We want to add a small bathroom wall cabinet to the range: a mirror on the door, shelves behind it and a little drawer underneath. It's for people doing up 1920s and 30s houses, who can only find white boxes. It should look right in such a room: real wood, some carved plant ornament on the front, and a mirror that isn't a plain rectangle. Call it 200 a year. It's a premium product, so looks come before cost, but we can't put days of handwork into each one.

It goes over a basin, in steam and the odd splash. Keep it within 340 wide, 500 high and 180 out from the wall, handles included, and under 5 kg empty, so that one person can hang it and get it level on an ordinary plugged masonry wall. No fixings visible from outside. The fixing should take 30 kg. You need to see your whole face, so at least 180 x 250 mm of mirror across the middle, and a broken mirror must be replaceable. Inside, bottles 80 across and 100 tall on two levels, small jars on a third, 3 kg a shelf. Shelves should move without tools and not slide out when someone grabs a bottle. The drawer takes combs and razors up to 200 long and 40 high, half a kilo in all. It should pull halfway out without dropping, slide with under 10 N, and come right out for cleaning. The door should open past 120 degrees, stay shut by itself and let go at 5 to 20 N. People lean on things, so allow 100 N forward or down on either handle, door open too.

We're an ordinary small joinery: saws, planers, lathe, CNC router, drilling, veneer press, sanding and finishing. The usual merchants sell us timber and sheet, and we can buy in glass, metalwork, plastics, ceramics and fittings.

The designer's answer:

**What the brief fixes**

The limits are 340 x 500 x 180 mm and 5 kg. I take a case 298 wide, 450 high and 122 deep. The door and its 1 mm gap add 18 mm and the handle 24, so it projects 164. The hinge knuckles bring the width to 302.

The hard loads are:
- 300 N down on the case, taken by the wall fixing
- 100 N on the door handle with the door open, where the lever to the hinge pins is 272.5 mm
- 100 N on the drawer knob
- 30 N on each shelf

Steam adds wood movement and corrosion.

**Main choices**

| Question | Chosen | Alternative, and why it loses |
|---|---|---|
| Case thickness | 11 mm | 18 mm adds 1.45 million mm³ of oak to sides and boards, 1.0 kg, and takes an estimated 4.3 kg over the limit |
| Door position | over the case front | Between the sides, the mirror narrows from 217 to about 196 mm, and an even gap must survive damp on four sides |
| Mirror shape | rectangular glass with a carved triangle in each corner | An eight-sided frame needs eight angled joints, and glass cut to match |
| Hinge | butt hinge, pin outside the case | A 35 mm cup set 4 mm from the edge of a 39 mm stile cuts right across the glass rebate |
| Wall fixing | two keyholes and a locking screw | Interlocking battens are only as level as the one on the wall, and take depth behind the case |

The triangles answer two wishes at once: they carry the ornament and make the mirror look eight-sided.

**A case with clean outsides**

Top, divider and bottom are one part. Each has 5 mm tongues, 5.8 thick, glued into 6 mm housings in the sides. The housings stop 9 mm behind the front, so a plain butt joint shows. The tongue is flush with one face; the top board is simply turned over. Grain runs across the boards and up the sides, so both swell alike in depth.

With 300 N in the middle of the divider, bending is at most 300 x 276 / 4 = 20,700 N·mm. On 118 x 11² / 6 = 2,380 mm³ that is 9 MPa, low for oak.

**Hanging and levelling alone**

A 50 mm oak rail under the top has two keyholes 200 apart, repeated in the plywood back. The 12 mm screw heads pass the 14 mm holes; the 6.5 mm slots leave a 4.5 mm screw 1 mm each way. The fitter hooks the case on, raises the low side, tightens from inside and adds a third screw through the back above the divider, which keeps the case on its hooks. Each hook takes 150 N, but a hand leaning on the wide-open door can put 100 x (422 + 100) / 200 = 260 N on the right one. With its share of the loaded cabinet's weight that is about 350 N, still only 350 / (4.5 x 11) = 7 MPa on the rail, where oak bears about 40 under so thin a screw.

**A door that a hand can lean on**

The frame is 295 x 372 x 17, with 39 mm stiles and rails, leaving a 217 x 294 opening. Tenons 20 long sit in round-ended mortises. A 100 N load puts 50 N in each rail, and about 50 x 108.5 = 5,400 N·mm on each joint. The rounded tenon's modulus is about 390 mm³, so it sees 14 MPa, against a bending strength of about 90 for oak.

The hinges stand 266 apart. With the 13 N door, the upper one is pulled with (100 x 272.5 + 13 x 150) / 266 = 110 N. At 6.5 mm from the screw line, on about 10.3 mm³ of leaf left around the screw holes, that is 69 MPa; even soft brass yields only from about 100. The leaves are unequal. A 12 mm leaf on the door would put its screws 4 mm from the edge; the 20 mm leaf puts them 9.5 and 13.5 mm in.

The pins stand 1 mm outside the case, so the door swings to 198 degrees, where the handle meets the wall, without levering on the case. A 15 N magnet holds it shut. That is 15 x 283 / 272.5 = 16 N at the handle; a 30 N catch would break the limit. Two rubber buffers keep the 1 mm gap.

**Glass that carries nothing and comes out again**

The 3 mm glass goes in from behind and stands on the bottom rail. Four foam pads under a screwed plywood backing press it forward. The carved corners go in first, glued by flanges into deeper seats, and stay 0.6 mm clear of the glass.

**Shelves and drawer**

Each pine shelf sits on four pins in notches 3 mm deep, so it must be lifted before it comes forward. Pin holes are at 32 mm pitch. Sag under 30 N is 5 x 30 x 272³ / (384 x 9,000 x 6,075) = 0.14 mm.

The drawer runs on the bottom board on beech sides with 0.5 mm polyethylene tape under them, with 1 mm of play each side and 2 mm above, since wood swells upward here. Its front hooks into grooves in the sides, so a pull isn't carried by glue alone. Drawn out, it tips until the 30 mm crown of its back, taped too, bears on the divider; bearing in the middle, it doesn't slew.

**Materials and processes at 200 a year**

This volume suits routed batches and bought fittings, with no special tooling.

| Pieces | Material | Process, and what it asks |
|---|---|---|
| Sides, boards, hanging rail | oak | saw, rout, jig-drill; round-ended housings, at most half the thickness deep |
| Stiles, door rails, drawer front | oak | saw, rout; rounded mortises and recess corners |
| Four carved corners | cherry, redder than the oak | mitre from strip, carve with V and ball cutters; no undercuts |
| Drawer sides and back | beech | saw, rout, wax except under the tape; through grooves, both sides one part |
| Back, mirror backing, drawer bottom | plywood | saw and drill, rout keyholes and the backing's notches; flat panels 4 mm thick |
| Shelves | pine | saw, rout notches |

Other wood is oiled, with glue faces left bare; only the drawer bottom stays untreated. Bought parts are the mirror, pads, blackened steel bow handle with two stainless studs, brass loose-pin hinges, catch, buffers, porcelain knob with its stud, washers and nuts for both, slide tape, shelf pins, screws and plugs. Screws into wood are brass or stainless, because damp oak attacks zinc and plain steel.

**Assembly**

1. Glue boards and hanging rail between the sides; glue and screw on the back.
2. Fit catch, buffers, shelf pins and the case's hinge leaves.
3. Glue the door frame, then the corners; add glass, pads, backing, handle, strike and hinge leaves.
4. Glue the drawer, slide in and screw its bottom, tape its running edges and crown, fit the knob.
5. On site, hook, level and lock the case; then add shelves, door with its hinge pins, and drawer.

**Check against the brief**

| Target | Verdict |
|---|---|
| 340 x 500 x 180 | met: 302 x 450 x 164 |
| Under 5 kg | estimated 4.3 kg; to be weighed |
| Period look, carving, shaped mirror | met |
| Mirror 180 x 250 | met across the middle: 217 x 294; the carvings clip the corners of a full 180 x 250 rectangle |
| Replaceable mirror | met; the adhesive pads must be cut and renewed |
| Bottles 80 x 100 on two levels, jars on a third | met: shelves 100 deep; 129, 119 and 86 high |
| 3 kg a shelf; movable, no sliding out | met: 0.14 mm sag, pins and notches |
| Drawer contents 200 x 40 | met: 258 wide inside, walls at least 48 high above the floor |
| Drawer halfway out, under 10 N, removable | met for halfway out: the crown is still 54 mm inside, under the divider; removable; estimated 0.2 x (9 + 2 x 5) = 4 N at 60% out, from 9 N of drawer and contents and 5 N on the crown; to be tested. Waxed edges would need 6 N, and 0.5 x 19 = 9.5 N if worn dry, which is too near the limit, hence the polyethylene tape |
| Door past 120 degrees | met: 198 |
| Release at 5 to 20 N | 16 N from the catch's rating; to be tested with the stainless strike and poles, which may hold less |
| 100 N on handles | missed for a forward pull on the knob, which brings the drawer out; door joints and hinge leaves met by calculation; hinge screws, handle studs, knob and pulled-out drawer to be tested, and so is the wall screws' grip, since a lean on the wide-open door tries to lift the case's left side |
| Fixing 30 kg, hung and levelled by one person | rail met by calculation; to be tested: the plugs, which depend on the wall, and the friction that holds a raised side level |
| No visible fixings | met for case, wall and handle; missed on the door's hinges, whose knuckles show. Screws from the front would show on the handle too, so it has two studs with nuts inside the door, and the backing, whose edge would cover the nuts, has a notch at each. To the buyer: may the knuckles stay in sight, since a hidden cup hinge cuts the glass rebate? If not, a hidden hinge that spares the rebate has to be worked out; the model has none |
| Steam and splashes | to be tested; strike, catch poles and shelf pins are stainless steel, since plated ones would rust first, the strike and poles a magnetic grade; the steel handle needs care |
| Premium, no days of handwork | carving is routed; not costed |

The drawer has no outward stop, so a hard pull brings it out and drops its razors. It needs one that catches it just past halfway, holds 100 N and is released by hand for cleaning. Its form, and a closer sideways guide to go with it, must be worked out before release; the model has neither.

I accept some trade-offs. Screwing the back and backing takes longer than nailing. The boards must be set flush by hand, because the housings start ahead of their tongues.

design.py (build123d, millimetres) builds the pieces and their assembly, and ends with product, the parts list, where each made piece names the folder of its shop programs. Its other words: bodies: what moves as one, the first standing still; joins: how the copies of a body hold; joints: a tree, each at 0 in the pose drawn; holds_by: the pair that keeps a setting, or hand, or load; stops: copies that meet at the end of a range; order: each copy with the way it comes from, and how far; show: about six seconds of the product at work; stands: false if it is held, hung or bolted down; mounted: what a wall, door or bench holds; comes_out: pulls right out; carries: the load of its use; yearly: how many are made in a year; spec: the ratings, loads, sizes and flows of such a product.

FILE: design.py
"""Art Deco wall cabinet: oak case, mirror door with four carved corners, one drawer."""
from math import cos, radians, sin

from build123d import *


# Wooden edges that a hand meets are eased by sanding and drawn sharp

# Case
WIDTH, HEIGHT, BOARD, SIDE_BEVEL = 298, 450, 11, 3
DEPTH = 122
INNER = WIDTH - 2 * BOARD
DRAWER_ROOM = 64
FIT = 0.2  # play of a glued joint
PLY = 4
HOUSING, HOUSING_DEEP, HOUSING_STOP, TONGUE = 6, 5.5, 12, 5  # stopped housings and their tongues
BACK_REBATE = 7
BOARD_DEPTH = DEPTH - PLY
BOARD_Z = [BOARD / 2, 1.5 * BOARD + DRAWER_ROOM, HEIGHT - BOARD / 2]  # bottom, divider, top
HOUSING_Z = [z + up * (BOARD - HOUSING) / 2 for z, up in zip(BOARD_Z, (1, 1, -1))]
HANGER = 50  # hanging rail under the top
HANGER_Y, HANGER_Z = BOARD_DEPTH - BOARD, HEIGHT - BOARD - HANGER / 2
WALL_SCREW, WALL_SCREW_L, WALL_HEAD = 4.5, 50, 12  # washer-head screws
WALL_HOLE, KEYHOLE, KEYHOLE_DROP = 6.5, 14, 14  # the narrow part leaves a screw 1 of play each way, and passes drill and plug
KEYHOLES = [(hand * 100, 4) for hand in (-1, 1)]  # their upper ends, from the rail's middle
HOOK_SCREWS = [(x, HANGER_Z + z + (WALL_HOLE - WALL_SCREW) / 2) for x, z in KEYHOLES]
LOCK_SCREW_Z = BOARD_Z[1] + 25  # drilled once the case hangs level; it keeps it on its hooks and against the wall
BACK_W = INNER + 2 * (BACK_REBATE - FIT)
BOARD_SCREW_X = (-120, 0, 120)
BACK_SCREWS = [(x, z) for x in BOARD_SCREW_X for z in BOARD_Z]
SHELF_L, SHELF_W, SHELF_T, SHELF_Y = INNER - 4, 100, 9, 16
PIN_Y, PIN_Z = (30, 100), [184 + 32 * k for k in range(6)]  # rows at the 32 mm pitch
SHELF_PIN_Z = PIN_Z[1], PIN_Z[5]
NOTCH_L, NOTCH_W, NOTCH_DEEP = 6, 6, 3  # they seat a shelf on its pins

# Door
DOOR_W, DOOR_H, FRAME, DOOR_ROUND = 295, 372, 39, 10
DOOR_T, DOOR_GAP = 17, 1
DOOR_Z = HEIGHT - DOOR_H / 2
DOOR_SWING = 198  # until the pull meets the wall
OPEN_W, OPEN_H = DOOR_W - 2 * FRAME, DOOR_H - 2 * FRAME
MORTISE, MORTISE_L, MORTISE_DEEP, TENON_L = 6, 22, 21, 20  # both round-ended
MORTISE_Z = 20  # from the edge of the opening
GLASS_T, GLASS_REBATE, GLASS_PLAY, GLASS_CLIP = 3, 5, 1, 2
PAD, PAD_T, PAD_SQUEEZE, PAD_Z = 20, 2, 0.6, 80  # foam pads press the glass against the lip
GLASS_DEEP = GLASS_T + PAD_T - PAD_SQUEEZE
ROUTED_R = 2  # inside corners of rebates and recesses
BACKING_LAP, BACKING_SCREW = 15, 10.5  # from the edge of the opening
RAIL_SCREW_X, STILE_SCREW_Z = (-60, 60), (-80, 80)
BACKING_SCREWS = [(x, up * (OPEN_H / 2 + BACKING_SCREW)) for x in RAIL_SCREW_X for up in (-1, 1)]
BACKING_SCREWS += [(hand * (OPEN_W / 2 + BACKING_SCREW), z) for hand in (-1, 1) for z in STILE_SCREW_Z]

# Carved corners
CORNER, CORNER_BEVEL, CORNER_ROUND = 54, 0.8, 3
CORNER_SET = 1  # below the frame's face
FLANGE, FLANGE_L, FLANGE_R = 4, 42, 3  # along both short edges; it lies in a seat of the frame, ahead of the glass
SEAT_L, SEAT_DEEP = FLANGE_L + FLANGE_R + 1, DOOR_T - CORNER_SET - BOARD + FLANGE
CUT_DEEP = {4: 1.7, 6: 2}  # by the ball cutter's diameter
FLUTE_END = 0.5  # the share of its depth that a flute has left where it ends
VEIN_DEEP, VEIN_SLIM, VEIN_OUT = 1.8, 8, 0.2  # greatest depth, least length to depth, and the cutter's height at both ends
# Measured from the square corner: pointed V cuts, straight (two points) or bent (three), then dimples (one) and tapering flutes (two).
FLOWER = {
    "V": [[(1, 2.5), (11, 5.5), (23, 2)], [(4, 8), (14, 13.5), (4, 19)], [(21, 6.5), (17, 12.5), (20, 19.5)], [(21, 6), (28.5, 8.5), (27, 17)],
          [(1, 39.5), (5, 43), (10.5, 42)], [(14, 38), (7.5, 35.5)], [(39, 13), (29, 13.5)], [(2, 17), (2.5, 9)], [(3.5, 45), (1.5, 51)]],
    4: [[(3.5, 23), (15, 22)], [(3.5, 28.5), (12, 28)], [(3.5, 34), (9, 34)], [(17.5, 33.5), (13, 31)], [(21.5, 29.5), (16, 26)], [(25.5, 25.5), (19.5, 22)],
        [(29.5, 21.5), (23.5, 18.5)], [(33.5, 17.5), (29, 16.5)], [(31, 3.5), (47, 3)], [(32.5, 9), (42, 8.5)], [(25.5, 3.5)]],
    6: [[(23, 12)], [(8.5, 13.5)]],
}
LEAVES = {
    "V": [[(0.5, 8), (14, 1)], [(0.5, 20.5), (29, 0.5)], [(38, 0.5), (19, 17.5), (2, 29.5)], [(18.5, 35), (22, 18.5)], [(19.5, 20), (13, 31), (5, 46)],
          [(30, 11), (26, 17), (27, 26)], [(40, 2), (37, 8), (38.5, 14.5)]],
    4: [[(32.5, 14.5)], [(43, 5.5), (48, 2.5)], [(15, 34.5), (18, 27)], [(4, 43), (3.5, 37)], [(3.5, 3), (6, 2.5)], [(23.5, 26), (23.5, 19)]],
    6: [[(4.5, 12), (19, 3)], [(5, 23), (28, 5.5)], [(6.5, 33), (14, 25)]],
}
ROSE = {
    "V": [[(2, 49), (7.5, 40), (2, 31.5)], [(2, 44), (2.5, 35)], [(16.5, 36.5), (15.5, 27.5), (9, 22.5)], [(13.5, 24), (22.5, 20.5), (31, 22.5)],
          [(4.5, 23.5), (19, 16.5), (34.5, 19)], [(34, 17), (31.5, 9), (36, 1)], [(20, 6.5), (31, 6)], [(15, 3), (33, 2.5)],
          [(1, 9.5), (9, 7.5), (15, 1)], [(1, 24.5), (6, 28.5), (12, 27)], [(2, 21.5), (5, 14), (13, 11.5)], [(21, 15), (21, 7.5)]],
    4: [[(11, 39), (12, 30)], [(16, 12), (16.5, 7)], [(26.5, 13), (26.5, 9.5)], [(38, 12), (39.5, 3)], [(44, 6), (47, 2.5)], [(9.5, 16.5)]],
    6: [[(21.5, 26.5), (19.5, 30)], [(5, 4), (8, 3)]],
}
FERN = {
    "V": [[(15.5, 37.5), (5.5, 32), (4, 19.5)], [(17, 18.5), (8, 17.5), (1, 19.5)], [(1, 47.5), (13, 38.5)], [(11, 33), (7.5, 19.5)], [(14.5, 35), (11, 19.5)]],
    4: [[(46.5, 4.5), (37, 3)], [(42, 9), (33.5, 6)], [(38.5, 12.5), (31, 8.5)], [(35, 16), (28.5, 11)], [(31.5, 19.5), (26, 13.5)], [(27.5, 23.5), (23, 16)],
        [(23.5, 27.5), (19.5, 18)], [(19, 32), (15.5, 20.5)], [(4, 39), (3, 34)], [(4, 4)]],
    6: [[(7, 13), (27, 4)], [(5, 8.5), (17, 3)]],
}

# Bow pull, bought
PULL_X, PULL_Z = 14, 10  # from the stile's inner edge, and above the door's middle
PULL_L, FOOT_W, FOOT_L = 70, 15, 17
PULL_STUD_Y, PULL_STUD_L, PULL_STUD_IN = 22, 24, 5  # M4 studs, under the ends of the bow
PULL_NOTCH = 13  # in the mirror's backing, for a nut and its spanner
FOOT_BEVEL, BOW_SPAN = 1, 22.5
FOOT_T, BOW_RISE = 2.5, 20
BOW = [(0, 8, 6.5), (20, 6.5, 5.5), (45, 7, 5), (68, 8.5, 5), (90, 9, 5)]  # angle on the arch, width, thickness

# Drawer
DRAWER_PLAY, DRAWER_HEADROOM = 1, 2  # the wood swells upward, across its grain
TAPE_T = 0.5  # slide tape, under the sides and on the crown
DRAWER_W, DRAWER_H = INNER - 2 * DRAWER_PLAY, DRAWER_ROOM - DRAWER_HEADROOM - 2 * TAPE_T
DRAWER_L = BOARD_DEPTH + FIT  # its sides stop against the back of the case
DRAWER_T, LOCK, GROOVE_DEEP = 8, 5, 4  # LOCK: lip, slot and tongue of the front's lock joint
DRAWER_SIDE_H, CROWN_W = DRAWER_H - 3, 30  # drawn out, it bears on the divider with the crown of its back alone, and so doesn't slew
FRONT_T = 3 * LOCK
DRAWER_SIDE_L = DRAWER_L - LOCK - 2 * FIT
CROSS_GROOVE_Y = DRAWER_L / 2 - 2 * LOCK
DRAWER_IN = DRAWER_W - 2 * DRAWER_T
TONGUED_L = DRAWER_IN + 2 * (GROOVE_DEEP - FIT)
FLOOR_Z, DRAWER_BACK_H, FLOOR_SCREW_X = 5, 48, (-60, 60)
DRAWER_BACK_Y, CROWN_H = DRAWER_L - LOCK - DRAWER_T, DRAWER_H - FLOOR_Z - PLY
DRAWER_BACK_TOP = [(-TONGUED_L / 2, DRAWER_BACK_H), (-CROWN_W / 2, CROWN_H), (CROWN_W / 2, CROWN_H), (TONGUED_L / 2, DRAWER_BACK_H)]
FLOOR_Y = 2 * LOCK + FIT
FLOOR_L = DRAWER_L - 2 - FLOOR_Y
FLOOR_SCREW_Y = DRAWER_BACK_Y + DRAWER_T / 2
KNOB_D = 29
KNOB_H, KNOB_NECK, KNOB_FOOT = 24, 12, 16
STUD_D, STUD_L, STUD_IN, KNOB_HOLE = 4, 22, 12, 4.5  # M4 stud

# Bought fittings
HINGE_L, HINGE_T, KNUCKLE, HINGE_PIN = 40, 1.5, 5.5, 2.5  # loose-pin butt hinge; the door weighs 1.3 kg, and a hand's 100 N on it stresses a leaf to 70 MPa
CASE_LEAF_W, DOOR_LEAF_W = 12, 20  # unequal leaves keep the screws away from the door's edge
HINGE_HY = (-14, 0, 14)
CASE_LEAF_HOLES, DOOR_LEAF_HOLES = [(6.5, y) for y in HINGE_HY], list(zip((16, 12, 16), HINGE_HY))  # from the pin
HINGE_X = WIDTH / 2 + 1  # the pins stand outside the case, so that the open door never levers against it
HINGE_Z = (-133, 133)  # from the door's middle
RECESS_L, RECESS_DEEP = HINGE_L + 1, KNUCKLE - DOOR_GAP  # both leaves are sunk in the door
CATCH_L, CATCH_W, CATCH_H, CATCH_BLOCK, CATCH_EAR, CATCH_HX, POLE, POLE_PROUD = 28, 13, 10, 12, 3, 20, 7, 0.8  # magnetic catch 28 x 10
STRIKE_L, STRIKE_W, STRIKE_T, STRIKE_HX, STRIKE_PROUD = 26, 8, 1, 18, 0.3  # STRIKE_PROUD: its screws' heads
CATCH_Y, CATCH_SLOT_Y = STRIKE_T - DOOR_GAP, (CATCH_W + POLE_PROUD) / 2  # set in its slots so that the poles lie flat on the strike
BUFFER_D, BUFFER_Z = 6, (-25, 25)  # above and below the catch
PIN_D, PIN_L, PIN_IN, PIN_HOLE_DEEP = 5, 14, 6.5, 7.5  # shelf pin 5 x 14
HOLE_25, SINK_25, PILOT_25, PILOT_3 = 2.8, 5, 1.8, 2.1  # for wood screws of 2.5 and 3
PILOT_DEEP, PANEL_PILOT_DEEP, SIDE_PILOT_DEEP, CATCH_PILOT_DEEP, STRIKE_PILOT_DEEP = 9, 12, 15, 6.5, 11
PLUG_D, PLUG_L, PLUG_BORE = 6, 30, 3.4
WASHER_T = 0.8

# Screw holes, as (x, z) on the stiles and the right side, and (y, z) on the left side
PULL_HOLES = [(-PULL_X, PULL_Z + up * PULL_STUD_Y) for up in (-1, 1)]
STRIKE_PILOTS = [((OPEN_W - INNER + CATCH_H) / 2, PULL_Z + up * STRIKE_HX / 2) for up in (-1, 1)]
HINGE_PILOTS = [(HINGE_X - x - OPEN_W / 2, z + y) for z in HINGE_Z for x, y in DOOR_LEAF_HOLES]
CATCH_PILOTS = [(CATCH_Y + CATCH_SLOT_Y, DOOR_Z + PULL_Z + up * CATCH_HX / 2) for up in (-1, 1)]
SIDE_PILOTS = [(HINGE_X - x - INNER / 2, DOOR_Z + z + y) for z in HINGE_Z for x, y in CASE_LEAF_HOLES]
RECESS_X = HINGE_X - DOOR_LEAF_W - (OPEN_W + 1) / 2

LOW = (Align.CENTER, Align.CENTER, Align.MIN)
FRONT, REAR, LEFT, RIGHT, UP, DOWN = (0, -1, 0), (0, 1, 0), (-1, 0, 0), (1, 0, 0), (0, 0, 1), (0, 0, -1)


def block(x, y, z):
    """A box between two values on each axis."""
    return Pos(min(x), min(y), min(z)) * Solid.make_box(*(max(v) - min(v) for v in (x, y, z)))


def facing(points, way):
    """Places at the points, with their z axis pointing that way."""
    return [Plane(origin=p, z_dir=way).location for p in points]


def side(hand):
    """A case side; the origin is the foot of its inner front edge, and hand is 1 on the right."""
    with BuildPart() as part:
        add(block((0, hand * BOARD), (0, DEPTH), (0, HEIGHT)))
        chamfer(part.edges().group_by(Axis.Z)[0].sort_by(Axis.X)[-(hand > 0)], SIDE_BEVEL)
        add(block((0, hand * BACK_REBATE), (BOARD_DEPTH, DEPTH), (0, HEIGHT)), mode=Mode.SUBTRACT)
        with BuildSketch(Plane.YZ):
            with Locations(*[((HOUSING_STOP + DEPTH) / 2, z) for z in HOUSING_Z]):
                SlotCenterToCenter(DEPTH - HOUSING_STOP, HOUSING)
            with Locations((HANGER_Y + HOUSING / 2, HANGER_Z)):
                SlotCenterToCenter(HANGER, HOUSING, rotation=90)
        extrude(amount=hand * HOUSING_DEEP, mode=Mode.SUBTRACT)
        with Locations(*facing([(0, y, z) for y in PIN_Y for z in PIN_Z], (-hand, 0, 0))):
            Hole(PIN_D / 2, PIN_HOLE_DEEP)
    return part.part


def make_left_side():
    with BuildPart() as part:
        add(side(-1))
        with Locations(*facing([(0, y, z) for y, z in CATCH_PILOTS], RIGHT)):
            Hole(PILOT_3 / 2, CATCH_PILOT_DEEP)
    return part.part


def make_right_side():
    with BuildPart() as part:
        add(side(1))
        with Locations(*facing([(x, 0, z) for x, z in SIDE_PILOTS], FRONT)):
            Hole(PILOT_25 / 2, SIDE_PILOT_DEEP)
    return part.part


def make_case_board():
    """Top, divider and bottom: the tongues are flush with the upper face and stop short of the front."""
    with BuildPart() as part:
        add(block((-INNER / 2, INNER / 2), (0, BOARD_DEPTH), (-BOARD / 2, BOARD / 2)))
        with BuildSketch(Plane.XY.offset(BOARD / 2)):
            with Locations((0, HOUSING_STOP)):
                Rectangle(INNER + 2 * TONGUE, BOARD_DEPTH - HOUSING_STOP, align=(Align.CENTER, Align.MIN))
            with Locations(*[(hand * (INNER / 2 + HOUSING), HOUSING_STOP) for hand in (-1, 1)]):
                SlotCenterToCenter(HOUSING, HOUSING, mode=Mode.SUBTRACT)
        extrude(amount=FIT - HOUSING)
        with Locations(*facing([(x, BOARD_DEPTH, 0) for x in BOARD_SCREW_X], REAR)):
            Hole(PILOT_25 / 2, PANEL_PILOT_DEEP)
    return part.part


def keyholes(z):
    """Through the hanging rail and the back; z is the rail's middle."""
    with BuildPart() as part:
        with BuildSketch(Plane.XZ):
            with Locations(*[(x, z + top - KEYHOLE_DROP) for x, top in KEYHOLES]):
                Circle(KEYHOLE / 2)
                with Locations((0, KEYHOLE_DROP / 2)):
                    SlotCenterToCenter(KEYHOLE_DROP, WALL_HOLE, rotation=90)
        extrude(amount=-BOARD)
    return part.part


def make_hanging_rail():
    with BuildPart() as part:
        add(block((-INNER / 2, INNER / 2), (0, BOARD), (-HANGER / 2, HANGER / 2)))
        add(block((-INNER / 2 - TONGUE, INNER / 2 + TONGUE), (0, HOUSING - FIT), (-HANGER / 2, HANGER / 2)))
        add(keyholes(0), mode=Mode.SUBTRACT)
    return part.part


def make_back():
    with BuildPart() as part:
        Box(BACK_W, PLY, HEIGHT, align=(Align.CENTER, Align.MIN, Align.MIN))
        with Locations(*facing([(x, PLY, z) for x, z in BACK_SCREWS], REAR)):
            CounterSinkHole(HOLE_25 / 2, SINK_25 / 2, counter_sink_angle=90)
        add(keyholes(HANGER_Z), mode=Mode.SUBTRACT)
        with Locations(*facing([(0, PLY, LOCK_SCREW_Z)], REAR)):
            Hole(WALL_HOLE / 2)
    return part.part


def make_shelf():
    with BuildPart() as part:
        Box(SHELF_L, SHELF_W, SHELF_T, align=(Align.CENTER, Align.MIN, Align.MIN))
        with BuildSketch():
            with Locations(*[(hand * SHELF_L / 2, y - SHELF_Y) for hand in (-1, 1) for y in PIN_Y]):
                SlotCenterToCenter(2 * NOTCH_L, NOTCH_W)
        extrude(amount=NOTCH_DEEP, mode=Mode.SUBTRACT)
    return part.part


def seats(places, turn):
    """The glass rebate is cut deeper at both ends, for the flanges of the carved corners."""
    with BuildPart() as part:
        with BuildSketch(Plane.XZ):
            with Locations(*places):
                RectangleRounded(SEAT_L + GLASS_REBATE, 2 * GLASS_REBATE, ROUTED_R, rotation=turn)
        extrude(amount=SEAT_DEEP)
    return part.part


def stile(hand):
    """A door stile; the origin is the middle of its inner rear edge, and hand is 1 on the right."""
    with BuildPart() as part:
        add(block((0, hand * FRAME), (-DOOR_T, 0), (-DOOR_H / 2, DOOR_H / 2)))
        fillet(part.edges().group_by(Axis.Y)[0].filter_by(lambda e: abs(e.center().X) > 1), DOOR_ROUND)
        with BuildSketch(Plane.XZ):
            RectangleRounded(2 * GLASS_REBATE, OPEN_H + 2 * GLASS_REBATE, ROUTED_R)
        extrude(amount=GLASS_DEEP, mode=Mode.SUBTRACT)
        add(seats([(0, up * (OPEN_H + GLASS_REBATE - SEAT_L) / 2) for up in (-1, 1)], 90), mode=Mode.SUBTRACT)
        with BuildSketch(Plane.YZ):
            with Locations(*[(-DOOR_T / 2, up * (OPEN_H / 2 + MORTISE_Z)) for up in (-1, 1)]):
                SlotOverall(MORTISE_L, MORTISE, rotation=90)
        extrude(amount=hand * MORTISE_DEEP, mode=Mode.SUBTRACT)
        with Locations(*facing([(hand * BACKING_SCREW, 0, z) for z in STILE_SCREW_Z], REAR)):
            Hole(PILOT_25 / 2, PANEL_PILOT_DEEP)
    return part.part


def make_pull_stile():
    with BuildPart() as part:
        add(stile(-1))
        with Locations(*facing([(x, -DOOR_T, z) for x, z in PULL_HOLES], FRONT)):
            Hole(KNOB_HOLE / 2)
        with Locations(*facing([(x, 0, z) for x, z in STRIKE_PILOTS], REAR)):
            Hole(PILOT_25 / 2, STRIKE_PILOT_DEEP)
    return part.part


def make_hinge_stile():
    with BuildPart() as part:
        add(stile(1))
        with BuildSketch(Plane.XZ):
            with Locations(*[(RECESS_X, z) for z in HINGE_Z]):
                RectangleRounded(FRAME, RECESS_L, ROUTED_R, align=(Align.MIN, Align.CENTER))
        extrude(amount=RECESS_DEEP, mode=Mode.SUBTRACT)
        with Locations(*facing([(x, -RECESS_DEEP, z) for x, z in HINGE_PILOTS], REAR)):
            Hole(PILOT_25 / 2, PILOT_DEEP)
    return part.part


def make_door_rail():
    """Drawn as the top rail; the origin is the middle of its inner rear edge."""
    with BuildPart() as part:
        add(block((-OPEN_W / 2, OPEN_W / 2), (-DOOR_T, 0), (0, FRAME)))
        fillet(part.edges().group_by(Axis.Y)[0].sort_by(Axis.Z)[-1], DOOR_ROUND)
        add(block((-OPEN_W / 2, OPEN_W / 2), (-GLASS_DEEP, 0), (0, GLASS_REBATE)), mode=Mode.SUBTRACT)
        add(seats([(hand * (OPEN_W + GLASS_REBATE - SEAT_L) / 2, 0) for hand in (-1, 1)], 0), mode=Mode.SUBTRACT)
        with BuildSketch(Plane.YZ):
            with Locations((-DOOR_T / 2, MORTISE_Z)):
                SlotOverall(MORTISE_L - FIT, MORTISE - FIT, rotation=90)
        extrude(amount=OPEN_W / 2 + TENON_L, both=True)
        with Locations(*facing([(x, 0, BACKING_SCREW) for x in RAIL_SCREW_X], REAR)):
            Hole(PILOT_25 / 2, PANEL_PILOT_DEEP)
    return part.part


def flute_path(d, points):
    """Where the tip of the ball cutter goes."""
    return [(x, y, -CUT_DEEP[d] * share) for (x, y), share in zip(points, (1, FLUTE_END))]


def flute(d, points):
    """The room that a ball cutter sweeps along one stroke."""
    centres = [Vector(tip) + (0, 0, d / 2) for tip in flute_path(d, points)]
    if len(centres) == 1:
        return Pos(centres[0]) * Solid.make_sphere(d / 2)
    path = Edge.make_line(*centres)
    ends = [(path @ 0, -(path % 0)), (path @ 1, path % 1)]
    start, end = (Plane(at, x_dir=way.cross(Vector(UP)).cross(way), z_dir=way) for at, way in ends)
    groove = Solid.sweep(Face(Wire.make_circle(d / 2, start)), path)
    return groove.fuse(*[Solid.make_sphere(d / 2, place, angle1=0) for place in (start, end)])

def vein_path(points):
    """Places and headings of the V cutter's point, which dives toward the middle of the stroke and rises again."""
    path = Edge.make_line(*points) if len(points) == 2 else Edge.make_three_point_arc(*points)
    dive = min(VEIN_DEEP, path.length / VEIN_SLIM) + VEIN_OUT
    return [(path @ t + (0, 0, VEIN_OUT - dive * 4 * t * (1 - t)), path % t) for t in (0, 0.25, 0.5, 0.75, 1)]


def vein(points):
    """The room that a 90 degree V cutter sweeps along one stroke."""
    sections = []
    for tip, way in vein_path(points):
        high, across = 2 * VEIN_OUT - tip.Z, way.cross(Vector(UP))
        sections.append(Wire.make_polygon([tip, tip + (across + UP) * high, tip + (-across + UP) * high]))
    return Solid.make_loft(sections)

def carved_corner(pattern):
    with BuildPart() as part:
        with BuildSketch():
            Polygon((0, 0), (CORNER, 0), (0, CORNER), align=None)
        extrude(amount=-BOARD)
        fillet(part.edges().group_by(Axis.Z)[-1].sort_by(SortBy.LENGTH)[-1], CORNER_ROUND)
        for plane, run in ((Plane.XZ, -CORNER), (Plane.YZ, CORNER)):  # a bevel along each short edge
            with BuildSketch(plane):
                RegularPolygon(CORNER_BEVEL, 4)
            extrude(amount=run, mode=Mode.SUBTRACT)
        with BuildSketch(Plane.XY.offset(-BOARD)) as flange:
            Polygon((-FLANGE, -FLANGE), (FLANGE_L, -FLANGE), (FLANGE_L, 0), (CORNER, 0), (0, CORNER), (0, FLANGE_L), (-FLANGE, FLANGE_L), align=None)
            fillet(flange.vertices().filter_by(lambda v: abs(v.X + v.Y - FLANGE_L) < FIT), FLANGE_R)
        extrude(amount=FLANGE)
        for cutter, strokes in pattern.items():
            for points in strokes:
                add(vein(points) if cutter == "V" else flute(cutter, points), mode=Mode.SUBTRACT)
    return part.part


def make_flower_corner():
    return carved_corner(FLOWER)


def make_leaf_corner():
    return carved_corner(LEAVES)


def make_rose_corner():
    return carved_corner(ROSE)


def make_fern_corner():
    return carved_corner(FERN)


def make_mirror():
    with BuildPart() as part:
        with BuildSketch(Plane.XZ) as pane:
            Rectangle(OPEN_W + 2 * (GLASS_REBATE - GLASS_PLAY), OPEN_H + 2 * (GLASS_REBATE - GLASS_PLAY))
            chamfer(pane.vertices(), GLASS_CLIP)
        extrude(amount=-GLASS_T)
    return part.part


def make_mirror_pad():
    with BuildPart() as part:
        Box(PAD, PAD_T, PAD, align=(Align.CENTER, Align.MAX, Align.CENTER))
    return part.part


def make_mirror_backing():
    with BuildPart() as part:
        Box(OPEN_W + 2 * BACKING_LAP, PLY, OPEN_H + 2 * BACKING_LAP, align=(Align.CENTER, Align.MIN, Align.CENTER))
        with Locations(*facing([(x, PLY, z) for x, z in BACKING_SCREWS], REAR)):
            CounterSinkHole(HOLE_25 / 2, SINK_25 / 2, counter_sink_angle=90)
        with Locations(*facing([(x - OPEN_W / 2, PLY, z) for x, z in PULL_HOLES], REAR)):
            Hole(PULL_NOTCH / 2)
    return part.part


def make_pull():
    """Two square feet, and a bow that swells toward its crown."""
    with BuildPart() as part:
        with BuildSketch():
            with GridLocations(0, PULL_L - FOOT_L, 1, 2):
                RectangleRounded(FOOT_W, FOOT_L, 1.5)
        extrude(amount=FOOT_T)
        chamfer(part.edges().group_by(Axis.Z)[-1], FOOT_BEVEL)
        for angle, wide, thick in BOW + [(180 - a, w, t) for a, w, t in BOW[-2::-1]]:
            c, s = cos(radians(angle)), sin(radians(angle))
            with BuildSketch(Plane((0, BOW_SPAN * c, FOOT_T / 2 + BOW_RISE * s), x_dir=RIGHT, z_dir=(0, -BOW_SPAN * s, BOW_RISE * c))):
                Ellipse(wide / 2, thick / 2)
        loft()
        with Locations(*facing([(0, up * PULL_STUD_Y, 0) for up in (-1, 1)], DOWN)):
            Hole(STUD_D / 2, PULL_STUD_IN)
    return part.part


def make_pull_stud():
    with BuildPart() as part:
        with Locations((0, 0, -PULL_STUD_L)):
            Cylinder(STUD_D / 2, PULL_STUD_L + PULL_STUD_IN, align=LOW)
    return part.part


def make_drawer_front():
    with BuildPart() as part:
        add(block((-DRAWER_W / 2, DRAWER_W / 2), (0, LOCK), (0, DRAWER_H)))
        add(block((-DRAWER_IN / 2, DRAWER_IN / 2), (LOCK, 2 * LOCK), (0, DRAWER_H)))
        add(block((-TONGUED_L / 2, TONGUED_L / 2), (2 * LOCK, FRONT_T), (0, DRAWER_H)))
        add(block((-DRAWER_W / 2, DRAWER_W / 2), (2 * LOCK, FRONT_T), (FLOOR_Z - FIT, FLOOR_Z + PLY)), mode=Mode.SUBTRACT)
        with Locations(*facing([(0, 0, DRAWER_H / 2)], FRONT)):
            Hole(KNOB_HOLE / 2)
    return part.part


def make_drawer_side():
    """The same at both ends, so that it serves left and right; the inner face lies on x = 0."""
    with BuildPart() as part:
        add(block((0, DRAWER_T), (-DRAWER_SIDE_L / 2, DRAWER_SIDE_L / 2), (0, DRAWER_SIDE_H)))
        with BuildSketch(Plane.YZ):
            with Locations(*[(end * CROSS_GROOVE_Y, DRAWER_SIDE_H / 2) for end in (-1, 1)]):
                Rectangle(LOCK + FIT, DRAWER_SIDE_H)
            with Locations((0, FLOOR_Z + PLY)):
                Rectangle(DRAWER_SIDE_L, PLY + FIT, align=(Align.CENTER, Align.MAX))
        extrude(amount=GROOVE_DEEP, mode=Mode.SUBTRACT)
    return part.part


def make_drawer_back():
    with BuildPart() as part:
        with BuildSketch(Plane.XZ):
            Polygon((-TONGUED_L / 2, 0), (TONGUED_L / 2, 0), *DRAWER_BACK_TOP[::-1], align=None)
        extrude(amount=-DRAWER_T)
        for hand in (-1, 1):
            add(block((hand * DRAWER_IN / 2, hand * TONGUED_L / 2), (0, DRAWER_T - LOCK), (0, CROWN_H)), mode=Mode.SUBTRACT)
        with Locations(*facing([(x, DRAWER_T / 2, 0) for x in FLOOR_SCREW_X], DOWN)):
            Hole(PILOT_25 / 2, PANEL_PILOT_DEEP)
    return part.part


def make_drawer_bottom():
    with BuildPart() as part:
        Box(TONGUED_L, FLOOR_L, PLY, align=(Align.CENTER, Align.MIN, Align.MIN))
        with Locations(*facing([(x, FLOOR_SCREW_Y - FLOOR_Y, 0) for x in FLOOR_SCREW_X], DOWN)):
            CounterSinkHole(HOLE_25 / 2, SINK_25 / 2, counter_sink_angle=90)
    return part.part


def make_runner_tape():
    """Drawn in the place of the drawer side that it lies under."""
    with BuildPart() as part:
        Box(DRAWER_T, DRAWER_SIDE_L, TAPE_T, align=(Align.MIN, Align.CENTER, Align.MAX))
    return part.part


def make_crown_tape():
    with BuildPart() as part:
        Box(CROWN_W, DRAWER_T, TAPE_T, align=(Align.CENTER, Align.MIN, Align.MIN))
    return part.part


def make_knob():
    with BuildPart() as part:
        with BuildSketch(Plane.XZ):
            with BuildLine():
                Polyline((0, KNOB_H), (0, 0), (KNOB_FOOT / 2, 0), (KNOB_FOOT / 2, 2))
                neck = ThreePointArc((KNOB_FOOT / 2, 2), (KNOB_NECK / 2, 6), (KNOB_FOOT / 2 + 1, 11))
                Spline(neck @ 1, (KNOB_D / 2, KNOB_H - 7), (0, KNOB_H), tangents=[neck % 1, (0, 1), (-1, 0)])
            make_face()
        revolve(axis=Axis.Z)
        Hole(STUD_D / 2, STUD_IN)
    return part.part


def make_knob_stud():
    with BuildPart() as part:
        with Locations((0, 0, -STUD_L)):
            Cylinder(STUD_D / 2, STUD_L + STUD_IN, align=LOW)
    return part.part


def make_washer():
    with BuildPart() as part:
        Cylinder(4.5, WASHER_T, align=LOW)
        Hole(2.15)
    return part.part


def make_nut():
    with BuildPart() as part:
        with BuildSketch():
            RegularPolygon(3.5, 6, major_radius=False)
        extrude(amount=3.2)
        Cylinder(3.3, 5, align=LOW)  # the collar with the nylon ring
        Hole(STUD_D / 2)
    return part.part


def hinge_leaf(hand, width, holes, knuckles):
    """Its back lies on z = 0, and the pin runs along y."""
    pitch = HINGE_L / 3
    with BuildPart() as part:
        add(block((hand * (KNUCKLE / 2 + 0.2), hand * width), (-HINGE_L / 2, HINGE_L / 2), (0, HINGE_T)))
        fillet(part.edges().filter_by(Axis.Z).group_by(Axis.X)[-(hand > 0)], HINGE_T / 2)
        for k in knuckles:
            wide = pitch if k else pitch - 0.15
            add(block((0, hand * (KNUCKLE / 2 + 0.2)), (k * pitch - wide / 2, k * pitch + wide / 2), (0, HINGE_T)))
            with Locations((0, k * pitch, KNUCKLE / 2)):
                Cylinder(KNUCKLE / 2, wide, rotation=(90, 0, 0))
        with Locations((0, 0, KNUCKLE / 2)):
            Cylinder(HINGE_PIN / 2 + 0.03, HINGE_L, rotation=(90, 0, 0), mode=Mode.SUBTRACT)
        with Locations(*[(hand * x, y, HINGE_T) for x, y in holes]):
            CounterSinkHole(HOLE_25 / 2, SINK_25 / 2, counter_sink_angle=90)
    return part.part


def make_case_leaf():
    return hinge_leaf(-1, CASE_LEAF_W, CASE_LEAF_HOLES, (-1, 1))


def make_door_leaf():
    return hinge_leaf(1, DOOR_LEAF_W, DOOR_LEAF_HOLES, (0,))


def make_hinge_pin():
    with BuildPart() as part:
        Cylinder(HINGE_PIN / 2, HINGE_L)
        with Locations((0, 0, HINGE_L / 2)):
            Cylinder(HINGE_PIN / 2 + 0.75, 1, align=LOW)
        fillet(part.edges().sort_by(Axis.Z)[-1], 0.5)
    return part.part


def make_catch_housing():
    with BuildPart() as part:
        with BuildSketch():
            with Locations((0, CATCH_SLOT_Y)):
                RectangleRounded(CATCH_L, CATCH_W - POLE_PROUD, 3)
                with GridLocations(CATCH_HX, 0, 2, 1):
                    SlotOverall(6, 3.5, rotation=90, mode=Mode.SUBTRACT)
        extrude(amount=CATCH_EAR)
        add(block((-CATCH_BLOCK / 2, CATCH_BLOCK / 2), (POLE_PROUD, CATCH_W), (0, CATCH_H)))
        fillet(part.edges().filter_by(Axis.Y).group_by(Axis.Z)[-1], 1)
        with Locations((0, 0, CATCH_H / 2)):
            Box(CATCH_BLOCK - 3.6, CATCH_W - 1.4, POLE + 0.4, align=(Align.CENTER, Align.MIN, Align.CENTER), mode=Mode.SUBTRACT)
    return part.part


def make_catch_magnet():
    with BuildPart() as part:
        with Locations((0, 0, CATCH_H / 2)):
            Box(CATCH_BLOCK - 4, CATCH_W - 2.2, POLE, align=(Align.CENTER, Align.MIN, Align.CENTER))
            Box(CATCH_BLOCK - 4, 2, POLE - 3, align=(Align.CENTER, Align.MIN, Align.CENTER), mode=Mode.SUBTRACT)  # the magnet lies back between its poles
    return part.part


def make_strike():
    with BuildPart() as part:
        with BuildSketch(Plane.XZ):
            with Locations((0, CATCH_H / 2)):
                RectangleRounded(STRIKE_L, STRIKE_W, 2)
        extrude(amount=STRIKE_T)
        with Locations(*facing([(end * STRIKE_HX / 2, 0, CATCH_H / 2) for end in (-1, 1)], REAR)):
            CounterSinkHole(HOLE_25 / 2, SINK_25 / 2 - STRIKE_PROUD, counter_sink_angle=90)
    return part.part


def make_door_buffer():
    with BuildPart() as part:
        Cylinder(BUFFER_D / 2, DOOR_GAP, align=LOW)
    return part.part


def make_shelf_pin():
    with BuildPart() as part:
        with Locations((0, 0, -PIN_IN)):
            Cylinder(PIN_D / 2, PIN_L, align=LOW)
        chamfer(part.edges().filter_by(GeomType.CIRCLE), 0.5)
        Cylinder(3.5, 1.5, align=LOW)
    return part.part


def make_wall_plug():
    """The wall's face lies on z = 0."""
    with BuildPart() as part:
        Cylinder(PLUG_D / 2, PLUG_L, align=LOW)
        chamfer(part.edges().sort_by(Axis.Z)[-1], 0.8)
        Hole(PLUG_BORE / 2)
    return part.part


def make_wood_screw(d, length):
    with BuildPart() as part:
        with BuildSketch(Plane.XZ):
            Polygon((0, 0), (0, -length), (0.1, -length), (d / 2, 1.2 * d - length), (d / 2, -d / 2), (d, 0), align=None)
        revolve(axis=Axis.Z)
        Box(2 * d, d / 4, d / 2, mode=Mode.SUBTRACT)
    return part.part


def make_wall_screw(d=WALL_SCREW, length=WALL_SCREW_L):
    with BuildPart() as part:
        with BuildSketch(Plane.XZ):
            Polygon((0, 3.5), (0, -length), (0.2, -length), (d / 2, 1.2 * d - length), (d / 2, 0), (WALL_HEAD / 2, 0), (WALL_HEAD / 2, 1), (4, 1.2), (3, 3.5), align=None)
        revolve(axis=Axis.Z)
        with Locations((0, 0, 3.5)):
            Box(WALL_HEAD, d / 4, 3, mode=Mode.SUBTRACT)
    return part.part


def make_catch_screw(d=2.9, length=9.5):
    with BuildPart() as part:
        with BuildSketch(Plane.XZ):
            Polygon((0, 2.4), (0, -length), (0.3, -length), (d / 2, 0.8 * d - length), (d / 2, 0), (2.75, 0), (2.75, 1.4), (1.8, 2.4), align=None)
        revolve(axis=Axis.Z)
        with Locations((0, 0, 2.4)):
            Box(2 * d, d / 4, 2, mode=Mode.SUBTRACT)
    return part.part


if __name__ == "__main__":
    door = Pos(0, -DOOR_GAP, DOOR_Z)
    drawer = Pos(0, 0, BOARD + TAPE_T)
    face = door * Pos(0, -DOOR_T, 0) * Plane.XZ.location
    corner = [face * Pos(x * OPEN_W / 2, y * OPEN_H / 2, -CORNER_SET) * Rot(0, 0, 90 * k) for k, (x, y) in enumerate([(-1, -1), (1, -1), (1, 1), (-1, 1)])]
    pull = face * Pos(-OPEN_W / 2 - PULL_X, PULL_Z)
    knob = drawer * Pos(0, 0, DRAWER_H / 2) * Plane.XZ.location
    nuts = [knob * Pos(0, 0, -FRONT_T)] + [pull * Pos(0, up * PULL_STUD_Y, -DOOR_T) for up in (-1, 1)]
    catch = Plane((-INNER / 2, CATCH_Y, DOOR_Z + PULL_Z), x_dir=DOWN, z_dir=RIGHT).location
    case_leaves = [Pos(HINGE_X, 0, DOOR_Z + z) * Plane.XZ.location for z in HINGE_Z]
    door_leaves = [place * Pos(0, 0, KNUCKLE) * Rot(0, 180, 0) for place in case_leaves]
    wall_screws = [(x, HANGER_Y, z) for x, z in HOOK_SCREWS] + [(0, BOARD_DEPTH, LOCK_SCREW_Z)]
    board, rail, drawer_side, shelf = make_case_board(), make_door_rail(), make_drawer_side(), make_shelf()
    pin, short_screw, screw, long_screw = make_shelf_pin(), make_wood_screw(2.5, 10), make_wood_screw(2.5, 12), make_wood_screw(2.5, 16)
    assembly = Compound(children=[
        Pos(-INNER / 2, 0, 0) * make_left_side(),  # Left side-1
        Pos(INNER / 2, 0, 0) * make_right_side(),  # Right side-1
        *[Pos(0, 0, z) * Rot(0, turn, 0) * board for z, turn in zip(BOARD_Z, (0, 0, 180))],  # Case board
        Pos(0, HANGER_Y, HANGER_Z) * make_hanging_rail(),  # Hanging rail-1
        Pos(0, BOARD_DEPTH, 0) * make_back(),  # Back-1
        *[place * long_screw for place in facing([(x, DEPTH, z) for x, z in BACK_SCREWS], REAR)],  # Back screw
        *[place * pin for hand in (-1, 1) for place in facing([(hand * INNER / 2, y, z) for y in PIN_Y for z in SHELF_PIN_Z], (-hand, 0, 0))],  # Shelf pin
        *[Pos(0, SHELF_Y, z + PIN_D / 2 - NOTCH_DEEP) * shelf for z in SHELF_PIN_Z],  # Shelf
        *[place * make_wall_screw() for place in facing(wall_screws, FRONT)],  # Wall screw
        *[place * make_wall_plug() for place in facing([(x, DEPTH, z) for x, _, z in wall_screws], REAR)],  # Wall plug
        catch * make_catch_housing(),  # Catch housing-1
        catch * make_catch_magnet(),  # Catch magnet-1
        *[catch * Pos(end * CATCH_HX / 2, CATCH_SLOT_Y, CATCH_EAR) * make_catch_screw() for end in (-1, 1)],  # Catch screw
        *[place * make_door_buffer() for place in facing([((BOARD - WIDTH) / 2, 0, DOOR_Z + PULL_Z + z) for z in BUFFER_Z], FRONT)],  # Door buffer
        *[place * make_case_leaf() for place in case_leaves],  # Case leaf
        *[place * Pos(-x, y, HINGE_T) * long_screw for place in case_leaves for x, y in CASE_LEAF_HOLES],  # Case leaf screw
        *[place * Pos(0, 0, KNUCKLE / 2) * Rot(-90, 0, 0) * make_hinge_pin() for place in case_leaves],  # Hinge pin
        *[place * make_door_leaf() for place in door_leaves],  # Door leaf
        *[place * Pos(x, y, HINGE_T) * short_screw for place in door_leaves for x, y in DOOR_LEAF_HOLES],  # Door leaf screw
        door * Pos(-OPEN_W / 2, 0, 0) * make_pull_stile(),  # Pull stile-1
        door * Pos(OPEN_W / 2, 0, 0) * make_hinge_stile(),  # Hinge stile-1
        *[door * Rot(0, turn, 0) * Pos(0, 0, OPEN_H / 2) * rail for turn in (0, 180)],  # Door rail
        corner[0] * make_rose_corner(),  # Rose corner-1
        corner[1] * make_fern_corner(),  # Fern corner-1
        corner[2] * make_leaf_corner(),  # Leaf corner-1
        corner[3] * make_flower_corner(),  # Flower corner-1
        door * Pos(0, -GLASS_DEEP, -GLASS_PLAY) * make_mirror(),  # Mirror-1
        *[door * Pos(x * (OPEN_W - PAD) / 2, 0, z * PAD_Z) * make_mirror_pad() for x in (-1, 1) for z in (-1, 1)],  # Mirror pad
        door * make_mirror_backing(),  # Mirror backing-1
        *[door * place * long_screw for place in facing([(x, PLY, z) for x, z in BACKING_SCREWS], REAR)],  # Backing screw
        pull * make_pull(),  # Pull-1
        *[pull * Pos(0, up * PULL_STUD_Y, 0) * make_pull_stud() for up in (-1, 1)],  # Pull stud
        catch * make_strike(),  # Strike-1
        *[catch * place * screw for place in facing([(end * STRIKE_HX / 2, STRIKE_PROUD, CATCH_H / 2) for end in (-1, 1)], REAR)],  # Strike screw
        drawer * make_drawer_front(),  # Drawer front-1
        *[drawer * Pos(0, (DRAWER_L + LOCK) / 2, 0) * Rot(0, 0, turn) * Pos(DRAWER_IN / 2, 0, 0) * drawer_side for turn in (180, 0)],  # Drawer side

        *[drawer * Pos(0, (DRAWER_L + LOCK) / 2, 0) * Rot(0, 0, turn) * Pos(DRAWER_IN / 2, 0, 0) * make_runner_tape() for turn in (180, 0)],  # Runner tape
        drawer * Pos(0, DRAWER_BACK_Y, DRAWER_H) * make_crown_tape(),  # Crown tape-1
        drawer * Pos(0, DRAWER_BACK_Y, FLOOR_Z + PLY) * make_drawer_back(),  # Drawer back-1
        drawer * Pos(0, FLOOR_Y, FLOOR_Z) * make_drawer_bottom(),  # Drawer bottom-1
        *[drawer * place * long_screw for place in facing([(x, FLOOR_SCREW_Y, FLOOR_Z) for x in FLOOR_SCREW_X], DOWN)],  # Drawer screw
        knob * make_knob(),  # Knob-1
        knob * make_knob_stud(),  # Knob stud-1
        *[place * Rot(180, 0, 0) * make_washer() for place in nuts],  # Washer
        *[place * Pos(0, 0, -WASHER_T) * Rot(180, 0, 0) * make_nut() for place in nuts],  # Nut
    ])


def copies(name, count):
    return [f"{name}-{k + 1}" for k in range(count)]


def made(material, *names, finish=None):
    return {name: {"folder": name.lower().replace(" ", "_"), "material": material, "finish": finish or material} for name in names}


def put(names, way, travel):
    return {"put": names, "from": way, "travel": travel}


CORNERS = ["Rose corner-1", "Fern corner-1", "Leaf corner-1", "Flower corner-1"]
HINGE = {"bought": "loose-pin brass butt hinge 40 x 32 x 1.5, unequal leaves 12 and 20, for doors to 6 kg a pair", "material": "brass", "finish": "brass"}
CATCH = {"bought": "light magnetic catch 28 x 10, strike plate 26 x 8, poles and strike of magnetic stainless steel, 1.5 kg"}
PULL = {"bought": "black iron bow pull 70 x 15, square feet, two stainless M4 studs 44 apart"}
TAPE = {"bought": "self-adhesive polyethylene slide tape 0.5 thick", "material": "polyethylene", "finish": "grey plastic"}
KNOB = {"bought": "porcelain drawer knob 29 with M4 stud"}
STAINLESS = {"material": "stainless steel 304", "finish": "stainless steel"}  # damp oak eats zinc and plain steel
LONG_SCREW = {"bought": "WOOD 2.5x16", "finish": "brass"}

product = {
    "name": "Mirrored wall cabinet with drawer",
    "yearly": 200,

    "pieces": {
        **made("oak", "Left side", "Right side", "Case board", "Hanging rail", "Pull stile", "Hinge stile", "Door rail", "Drawer front"),
        **made("cherry", "Rose corner", "Fern corner", "Leaf corner", "Flower corner"),
        **made("beech", "Drawer side", "Drawer back", finish="waxed beech"),
        **made("plywood", "Back", "Mirror backing", "Drawer bottom"),
        **made("pine", "Shelf"),
        "Pull": {**PULL, "material": "mild steel", "finish": "blackened steel", "grams": 24},
        "Pull stud": {**PULL, **STAINLESS, "grams": 2.5, "threads": [{"male": True, "d": STUD_D, "pitch": 0.7, "from": [0, 0, 0], "to": [0, 0, -PULL_STUD_L]}]},
        "Mirror": {"bought": "silvered mirror glass 225 x 302 x 3, edges ground, corners clipped", "material": "glass", "finish": "mirror", "grams": 510},
        "Mirror pad": {"bought": "double-sided foam mirror pad 20 x 20 x 2", "material": "foam", "finish": "white foam", "grams": 0.1},
        "Case leaf": {**HINGE, "grams": 8.7},
        "Door leaf": {**HINGE, "grams": 10.5},
        "Hinge pin": {**HINGE, "grams": 1.8},
        "Catch housing": {**CATCH, "material": "abs", "finish": "brown plastic", "grams": 1.3},
        "Catch magnet": {**CATCH, "material": "ferrite magnet between stainless steel 430 poles", "finish": "stainless steel", "grams": 3.3},
        "Strike": {**CATCH, "material": "stainless steel 430", "finish": "stainless steel", "grams": 1.5},
        "Knob": {**KNOB, "material": "porcelain", "finish": "white porcelain", "grams": 20},
        "Knob stud": {**KNOB, "material": "brass", "finish": "brass", "grams": 3, "threads": [{"male": True, "d": STUD_D, "pitch": 0.7, "from": [0, 0, 0], "to": [0, 0, -STUD_L]}]},
        "Shelf pin": {"bought": "shelf support pin 5 x 14, stainless steel, 15 kg", **STAINLESS, "grams": 2.4},
        "Washer": {"bought": "ISO7089 M4", **STAINLESS},
        "Nut": {"bought": "ISO10511 M4", **STAINLESS},
        "Runner tape": {**TAPE, "grams": 0.4},
        "Crown tape": {**TAPE, "grams": 0.1},
        "Back screw": LONG_SCREW, "Backing screw": LONG_SCREW, "Drawer screw": LONG_SCREW, "Case leaf screw": LONG_SCREW,
        "Door leaf screw": {"bought": "WOOD 2.5x10", "finish": "brass"},
        "Strike screw": {"bought": "WOOD 2.5x12", "finish": "brass"},
        "Door buffer": {"bought": "self-adhesive rubber door buffer 6 x 1", "material": "rubber", "finish": "brown rubber", "grams": 0.04},

        "Catch screw": {"bought": "TAPPING 2.9x9.5", **STAINLESS},  # short, to stay inside the side
        "Wall screw": {"bought": "washer-head cabinet screw 4.5 x 50, head 12", **STAINLESS, "grams": 7,
                       "threads": [{"male": True, "d": WALL_SCREW, "pitch": -2, "from": [0, 0, 0], "to": [0, 0, -WALL_SCREW_L]}]},
        "Wall plug": {"bought": "nylon wall plug 6 x 30", "material": "PA6", "finish": "grey plastic", "grams": 0.8},
    },
    "bodies": {
        "case": ["Left side-1"],
        "door": ["Pull stile-1", "Hinge stile-1", *copies("Door rail", 2), *CORNERS, "Mirror-1", *copies("Mirror pad", 4), "Mirror backing-1", *copies("Backing screw", len(BACKING_SCREWS)),
                 "Pull-1", *copies("Pull stud", 2), "Washer-2", "Washer-3", "Nut-2", "Nut-3", "Strike-1", *copies("Strike screw", 2), *copies("Door leaf", 2), *copies("Door leaf screw", 6)],
        "magnet": ["Catch magnet-1"],
        "drawer": ["Drawer front-1", *copies("Drawer side", 2), "Drawer back-1", "Drawer bottom-1", *copies("Drawer screw", 2), "Knob-1", "Knob stud-1", "Washer-1", "Nut-1",
                   *copies("Runner tape", 2), "Crown tape-1"],
    },
    "joins": [
        *[[a, b, "glue"] for a in [*copies("Case board", 3), "Hanging rail-1", "Back-1"] for b in ("Left side-1", "Right side-1")],
        *[[a, b, "glue"] for a in copies("Door rail", 2) for b in ("Pull stile-1", "Hinge stile-1")],
        *[[a, b, "glue"] for a, b in zip(CORNERS, ["Pull stile-1", "Hinge stile-1", "Hinge stile-1", "Pull stile-1"])],
        *[[a, b, "glue"] for a, b in zip(CORNERS, ["Door rail-2", "Door rail-2", "Door rail-1", "Door rail-1"])],
        ["Knob stud-1", "Knob-1", "glue"],  # cemented in
        *[[a, "Pull-1", "glue"] for a in copies("Pull stud", 2)],  # fixed in the feet, as sold
        *[[a, b, "glue"] for a in copies("Mirror pad", 4) for b in ("Mirror-1", "Mirror backing-1")],  # self-adhesive
        *[[a, "Left side-1", "glue"] for a in copies("Door buffer", 2)],  # self-adhesive
        *[[a, b, "glue"] for a in ("Drawer front-1", "Drawer back-1") for b in copies("Drawer side", 2)],
        *[[a, b, "glue"] for a, b in zip(copies("Runner tape", 2), copies("Drawer side", 2))],  # self-adhesive
        ["Crown tape-1", "Drawer back-1", "glue"],  # self-adhesive
        *[[f"Shelf-{k % 2 + 1}", pin, "rests"] for k, pin in enumerate(copies("Shelf pin", 8))],
    ],
    "joints": [
        {"name": "door", "type": "hinge", "on": "case", "moves": "door", "at": [HINGE_X, -KNUCKLE / 2, DOOR_Z], "axis": UP, "range": [0, DOOR_SWING], "holds_by": ["Catch magnet-1", "Strike-1"]},  # shut; open, it stays where it is left
        {"name": "drawer", "type": "slide", "on": "case", "moves": "drawer", "at": [0, 0, BOARD], "axis": FRONT, "range": [0, DRAWER_L], "comes_out": True},
        {"name": "magnet", "type": "slide", "on": "case", "moves": "magnet", "at": [(CATCH_H - INNER) / 2, CATCH_Y, DOOR_Z + PULL_Z], "axis": REAR, "range": [0, 0.6]},  # it floats in its housing, as sold
    ],
    "stops": [
        {"joint": "door", "at": 0, "between": ["Pull stile-1", "Door buffer-1"]},  # its other stop is the wall, which is no piece
        {"joint": "drawer", "at": 0, "between": ["Drawer side-1", "Back-1"]},
    ],
    "order": [
        {"put": ["Left side-1"]},
        put(copies("Case board", 3), RIGHT, 20),
        put(["Hanging rail-1"], RIGHT, 20),
        put(["Right side-1"], RIGHT, 20),
        put(["Back-1"], REAR, 20),
        put(copies("Back screw", len(BACK_SCREWS)), REAR, 20),
        put(["Catch housing-1", "Catch magnet-1"], FRONT, 30),
        put(copies("Catch screw", 2), RIGHT, 15),
        put(copies("Door buffer", 2), FRONT, 10),
        put(copies("Shelf pin", 8)[:4], RIGHT, 15),
        put(copies("Shelf pin", 8)[4:], LEFT, 15),
        {"group": "door", "steps": [
            {"put": ["Pull stile-1"]},
            put(copies("Door rail", 2), RIGHT, 30),
            put(["Hinge stile-1"], RIGHT, 30),
            put(CORNERS, REAR, 20),
            put(["Mirror-1"], REAR, 20),
            put(copies("Mirror pad", 4), REAR, 20),
            put(["Mirror backing-1"], REAR, 20),
            put(copies("Backing screw", len(BACKING_SCREWS)), REAR, 20),
            put(["Pull-1", *copies("Pull stud", 2)], FRONT, 30),
            put(["Washer-2", "Washer-3"], REAR, 15),
            put(["Nut-2", "Nut-3"], REAR, 15),
            put(["Strike-1"], REAR, 20),
            put(copies("Strike screw", 2), REAR, 20),
            put(copies("Door leaf", 2), REAR, 20),
            put(copies("Door leaf screw", 6), REAR, 20),
        ]},
        put(copies("Case leaf", 2), FRONT, 20),
        put(copies("Case leaf screw", 6), FRONT, 20),
        # On site two screws are set in the wall, and the case is hooked over their heads, levelled, and locked by the third.
        *[{"group": f"hook {k}", "steps": [{"put": [f"Wall plug-{k}"]}, put([f"Wall screw-{k}"], FRONT, WALL_SCREW_L)]} for k in (1, 2)],
        *[{"put": [f"@hook {k}"], "path": [[0, 0, -KEYHOLE_DROP], [0, 25, 0]]} for k in (1, 2)],
        put(["Wall plug-3"], FRONT, DEPTH + PLUG_L),
        put(["Wall screw-3"], FRONT, DEPTH + WALL_SCREW_L),
        {"put": copies("Shelf", 2), "path": [[0, 0, NOTCH_DEEP + 1], [0, -DEPTH, 0]]},
        put(["@door"], FRONT, 30),
        put(copies("Hinge pin", 2), UP, HINGE_L + 5),

        {"group": "drawer", "steps": [
            {"put": ["Drawer side-1"]},
            put(["Drawer front-1", "Drawer back-1"], RIGHT, 20),
            put(["Drawer side-2"], RIGHT, 20),
            put(["Drawer bottom-1"], REAR, DRAWER_L),
            put(copies("Drawer screw", 2), DOWN, 20),
            put(copies("Runner tape", 2), DOWN, 20),
            put(["Crown tape-1"], UP, 20),
            put(["Knob-1", "Knob stud-1"], FRONT, 30),
            put(["Washer-1"], REAR, 15),
            put(["Nut-1"], REAR, 15),
        ]},
        put(["@drawer"], FRONT, DEPTH),
    ],
    "show": [{"move": {"door": 110}, "seconds": 1.8}, {"move": {"drawer": 70}, "seconds": 1.2}, {"move": {"drawer": 0}, "seconds": 1.2}, {"move": {"door": 0}, "seconds": 1.8}],
    "carries": [{"on": ["Shelf-1"], "newtons": 30}, {"on": ["Shelf-2"], "newtons": 30}, {"on": ["Drawer bottom-1"], "newtons": 5}],
    "stands": False,
    "mounted": copies("Wall plug", 3),  # the wall also bears on the back
    "spec": {"size": [302, None, HEIGHT], "loads": [
        {"on": "Case board-2", "newtons": 300, "way": DOWN},  # the wall fixing's rating
        *[{"on": handle, "newtons": 100, "way": way} for handle in ("Pull-1", "Knob-1") for way in (FRONT, DOWN)],  # a hand's full force
    ]},
}
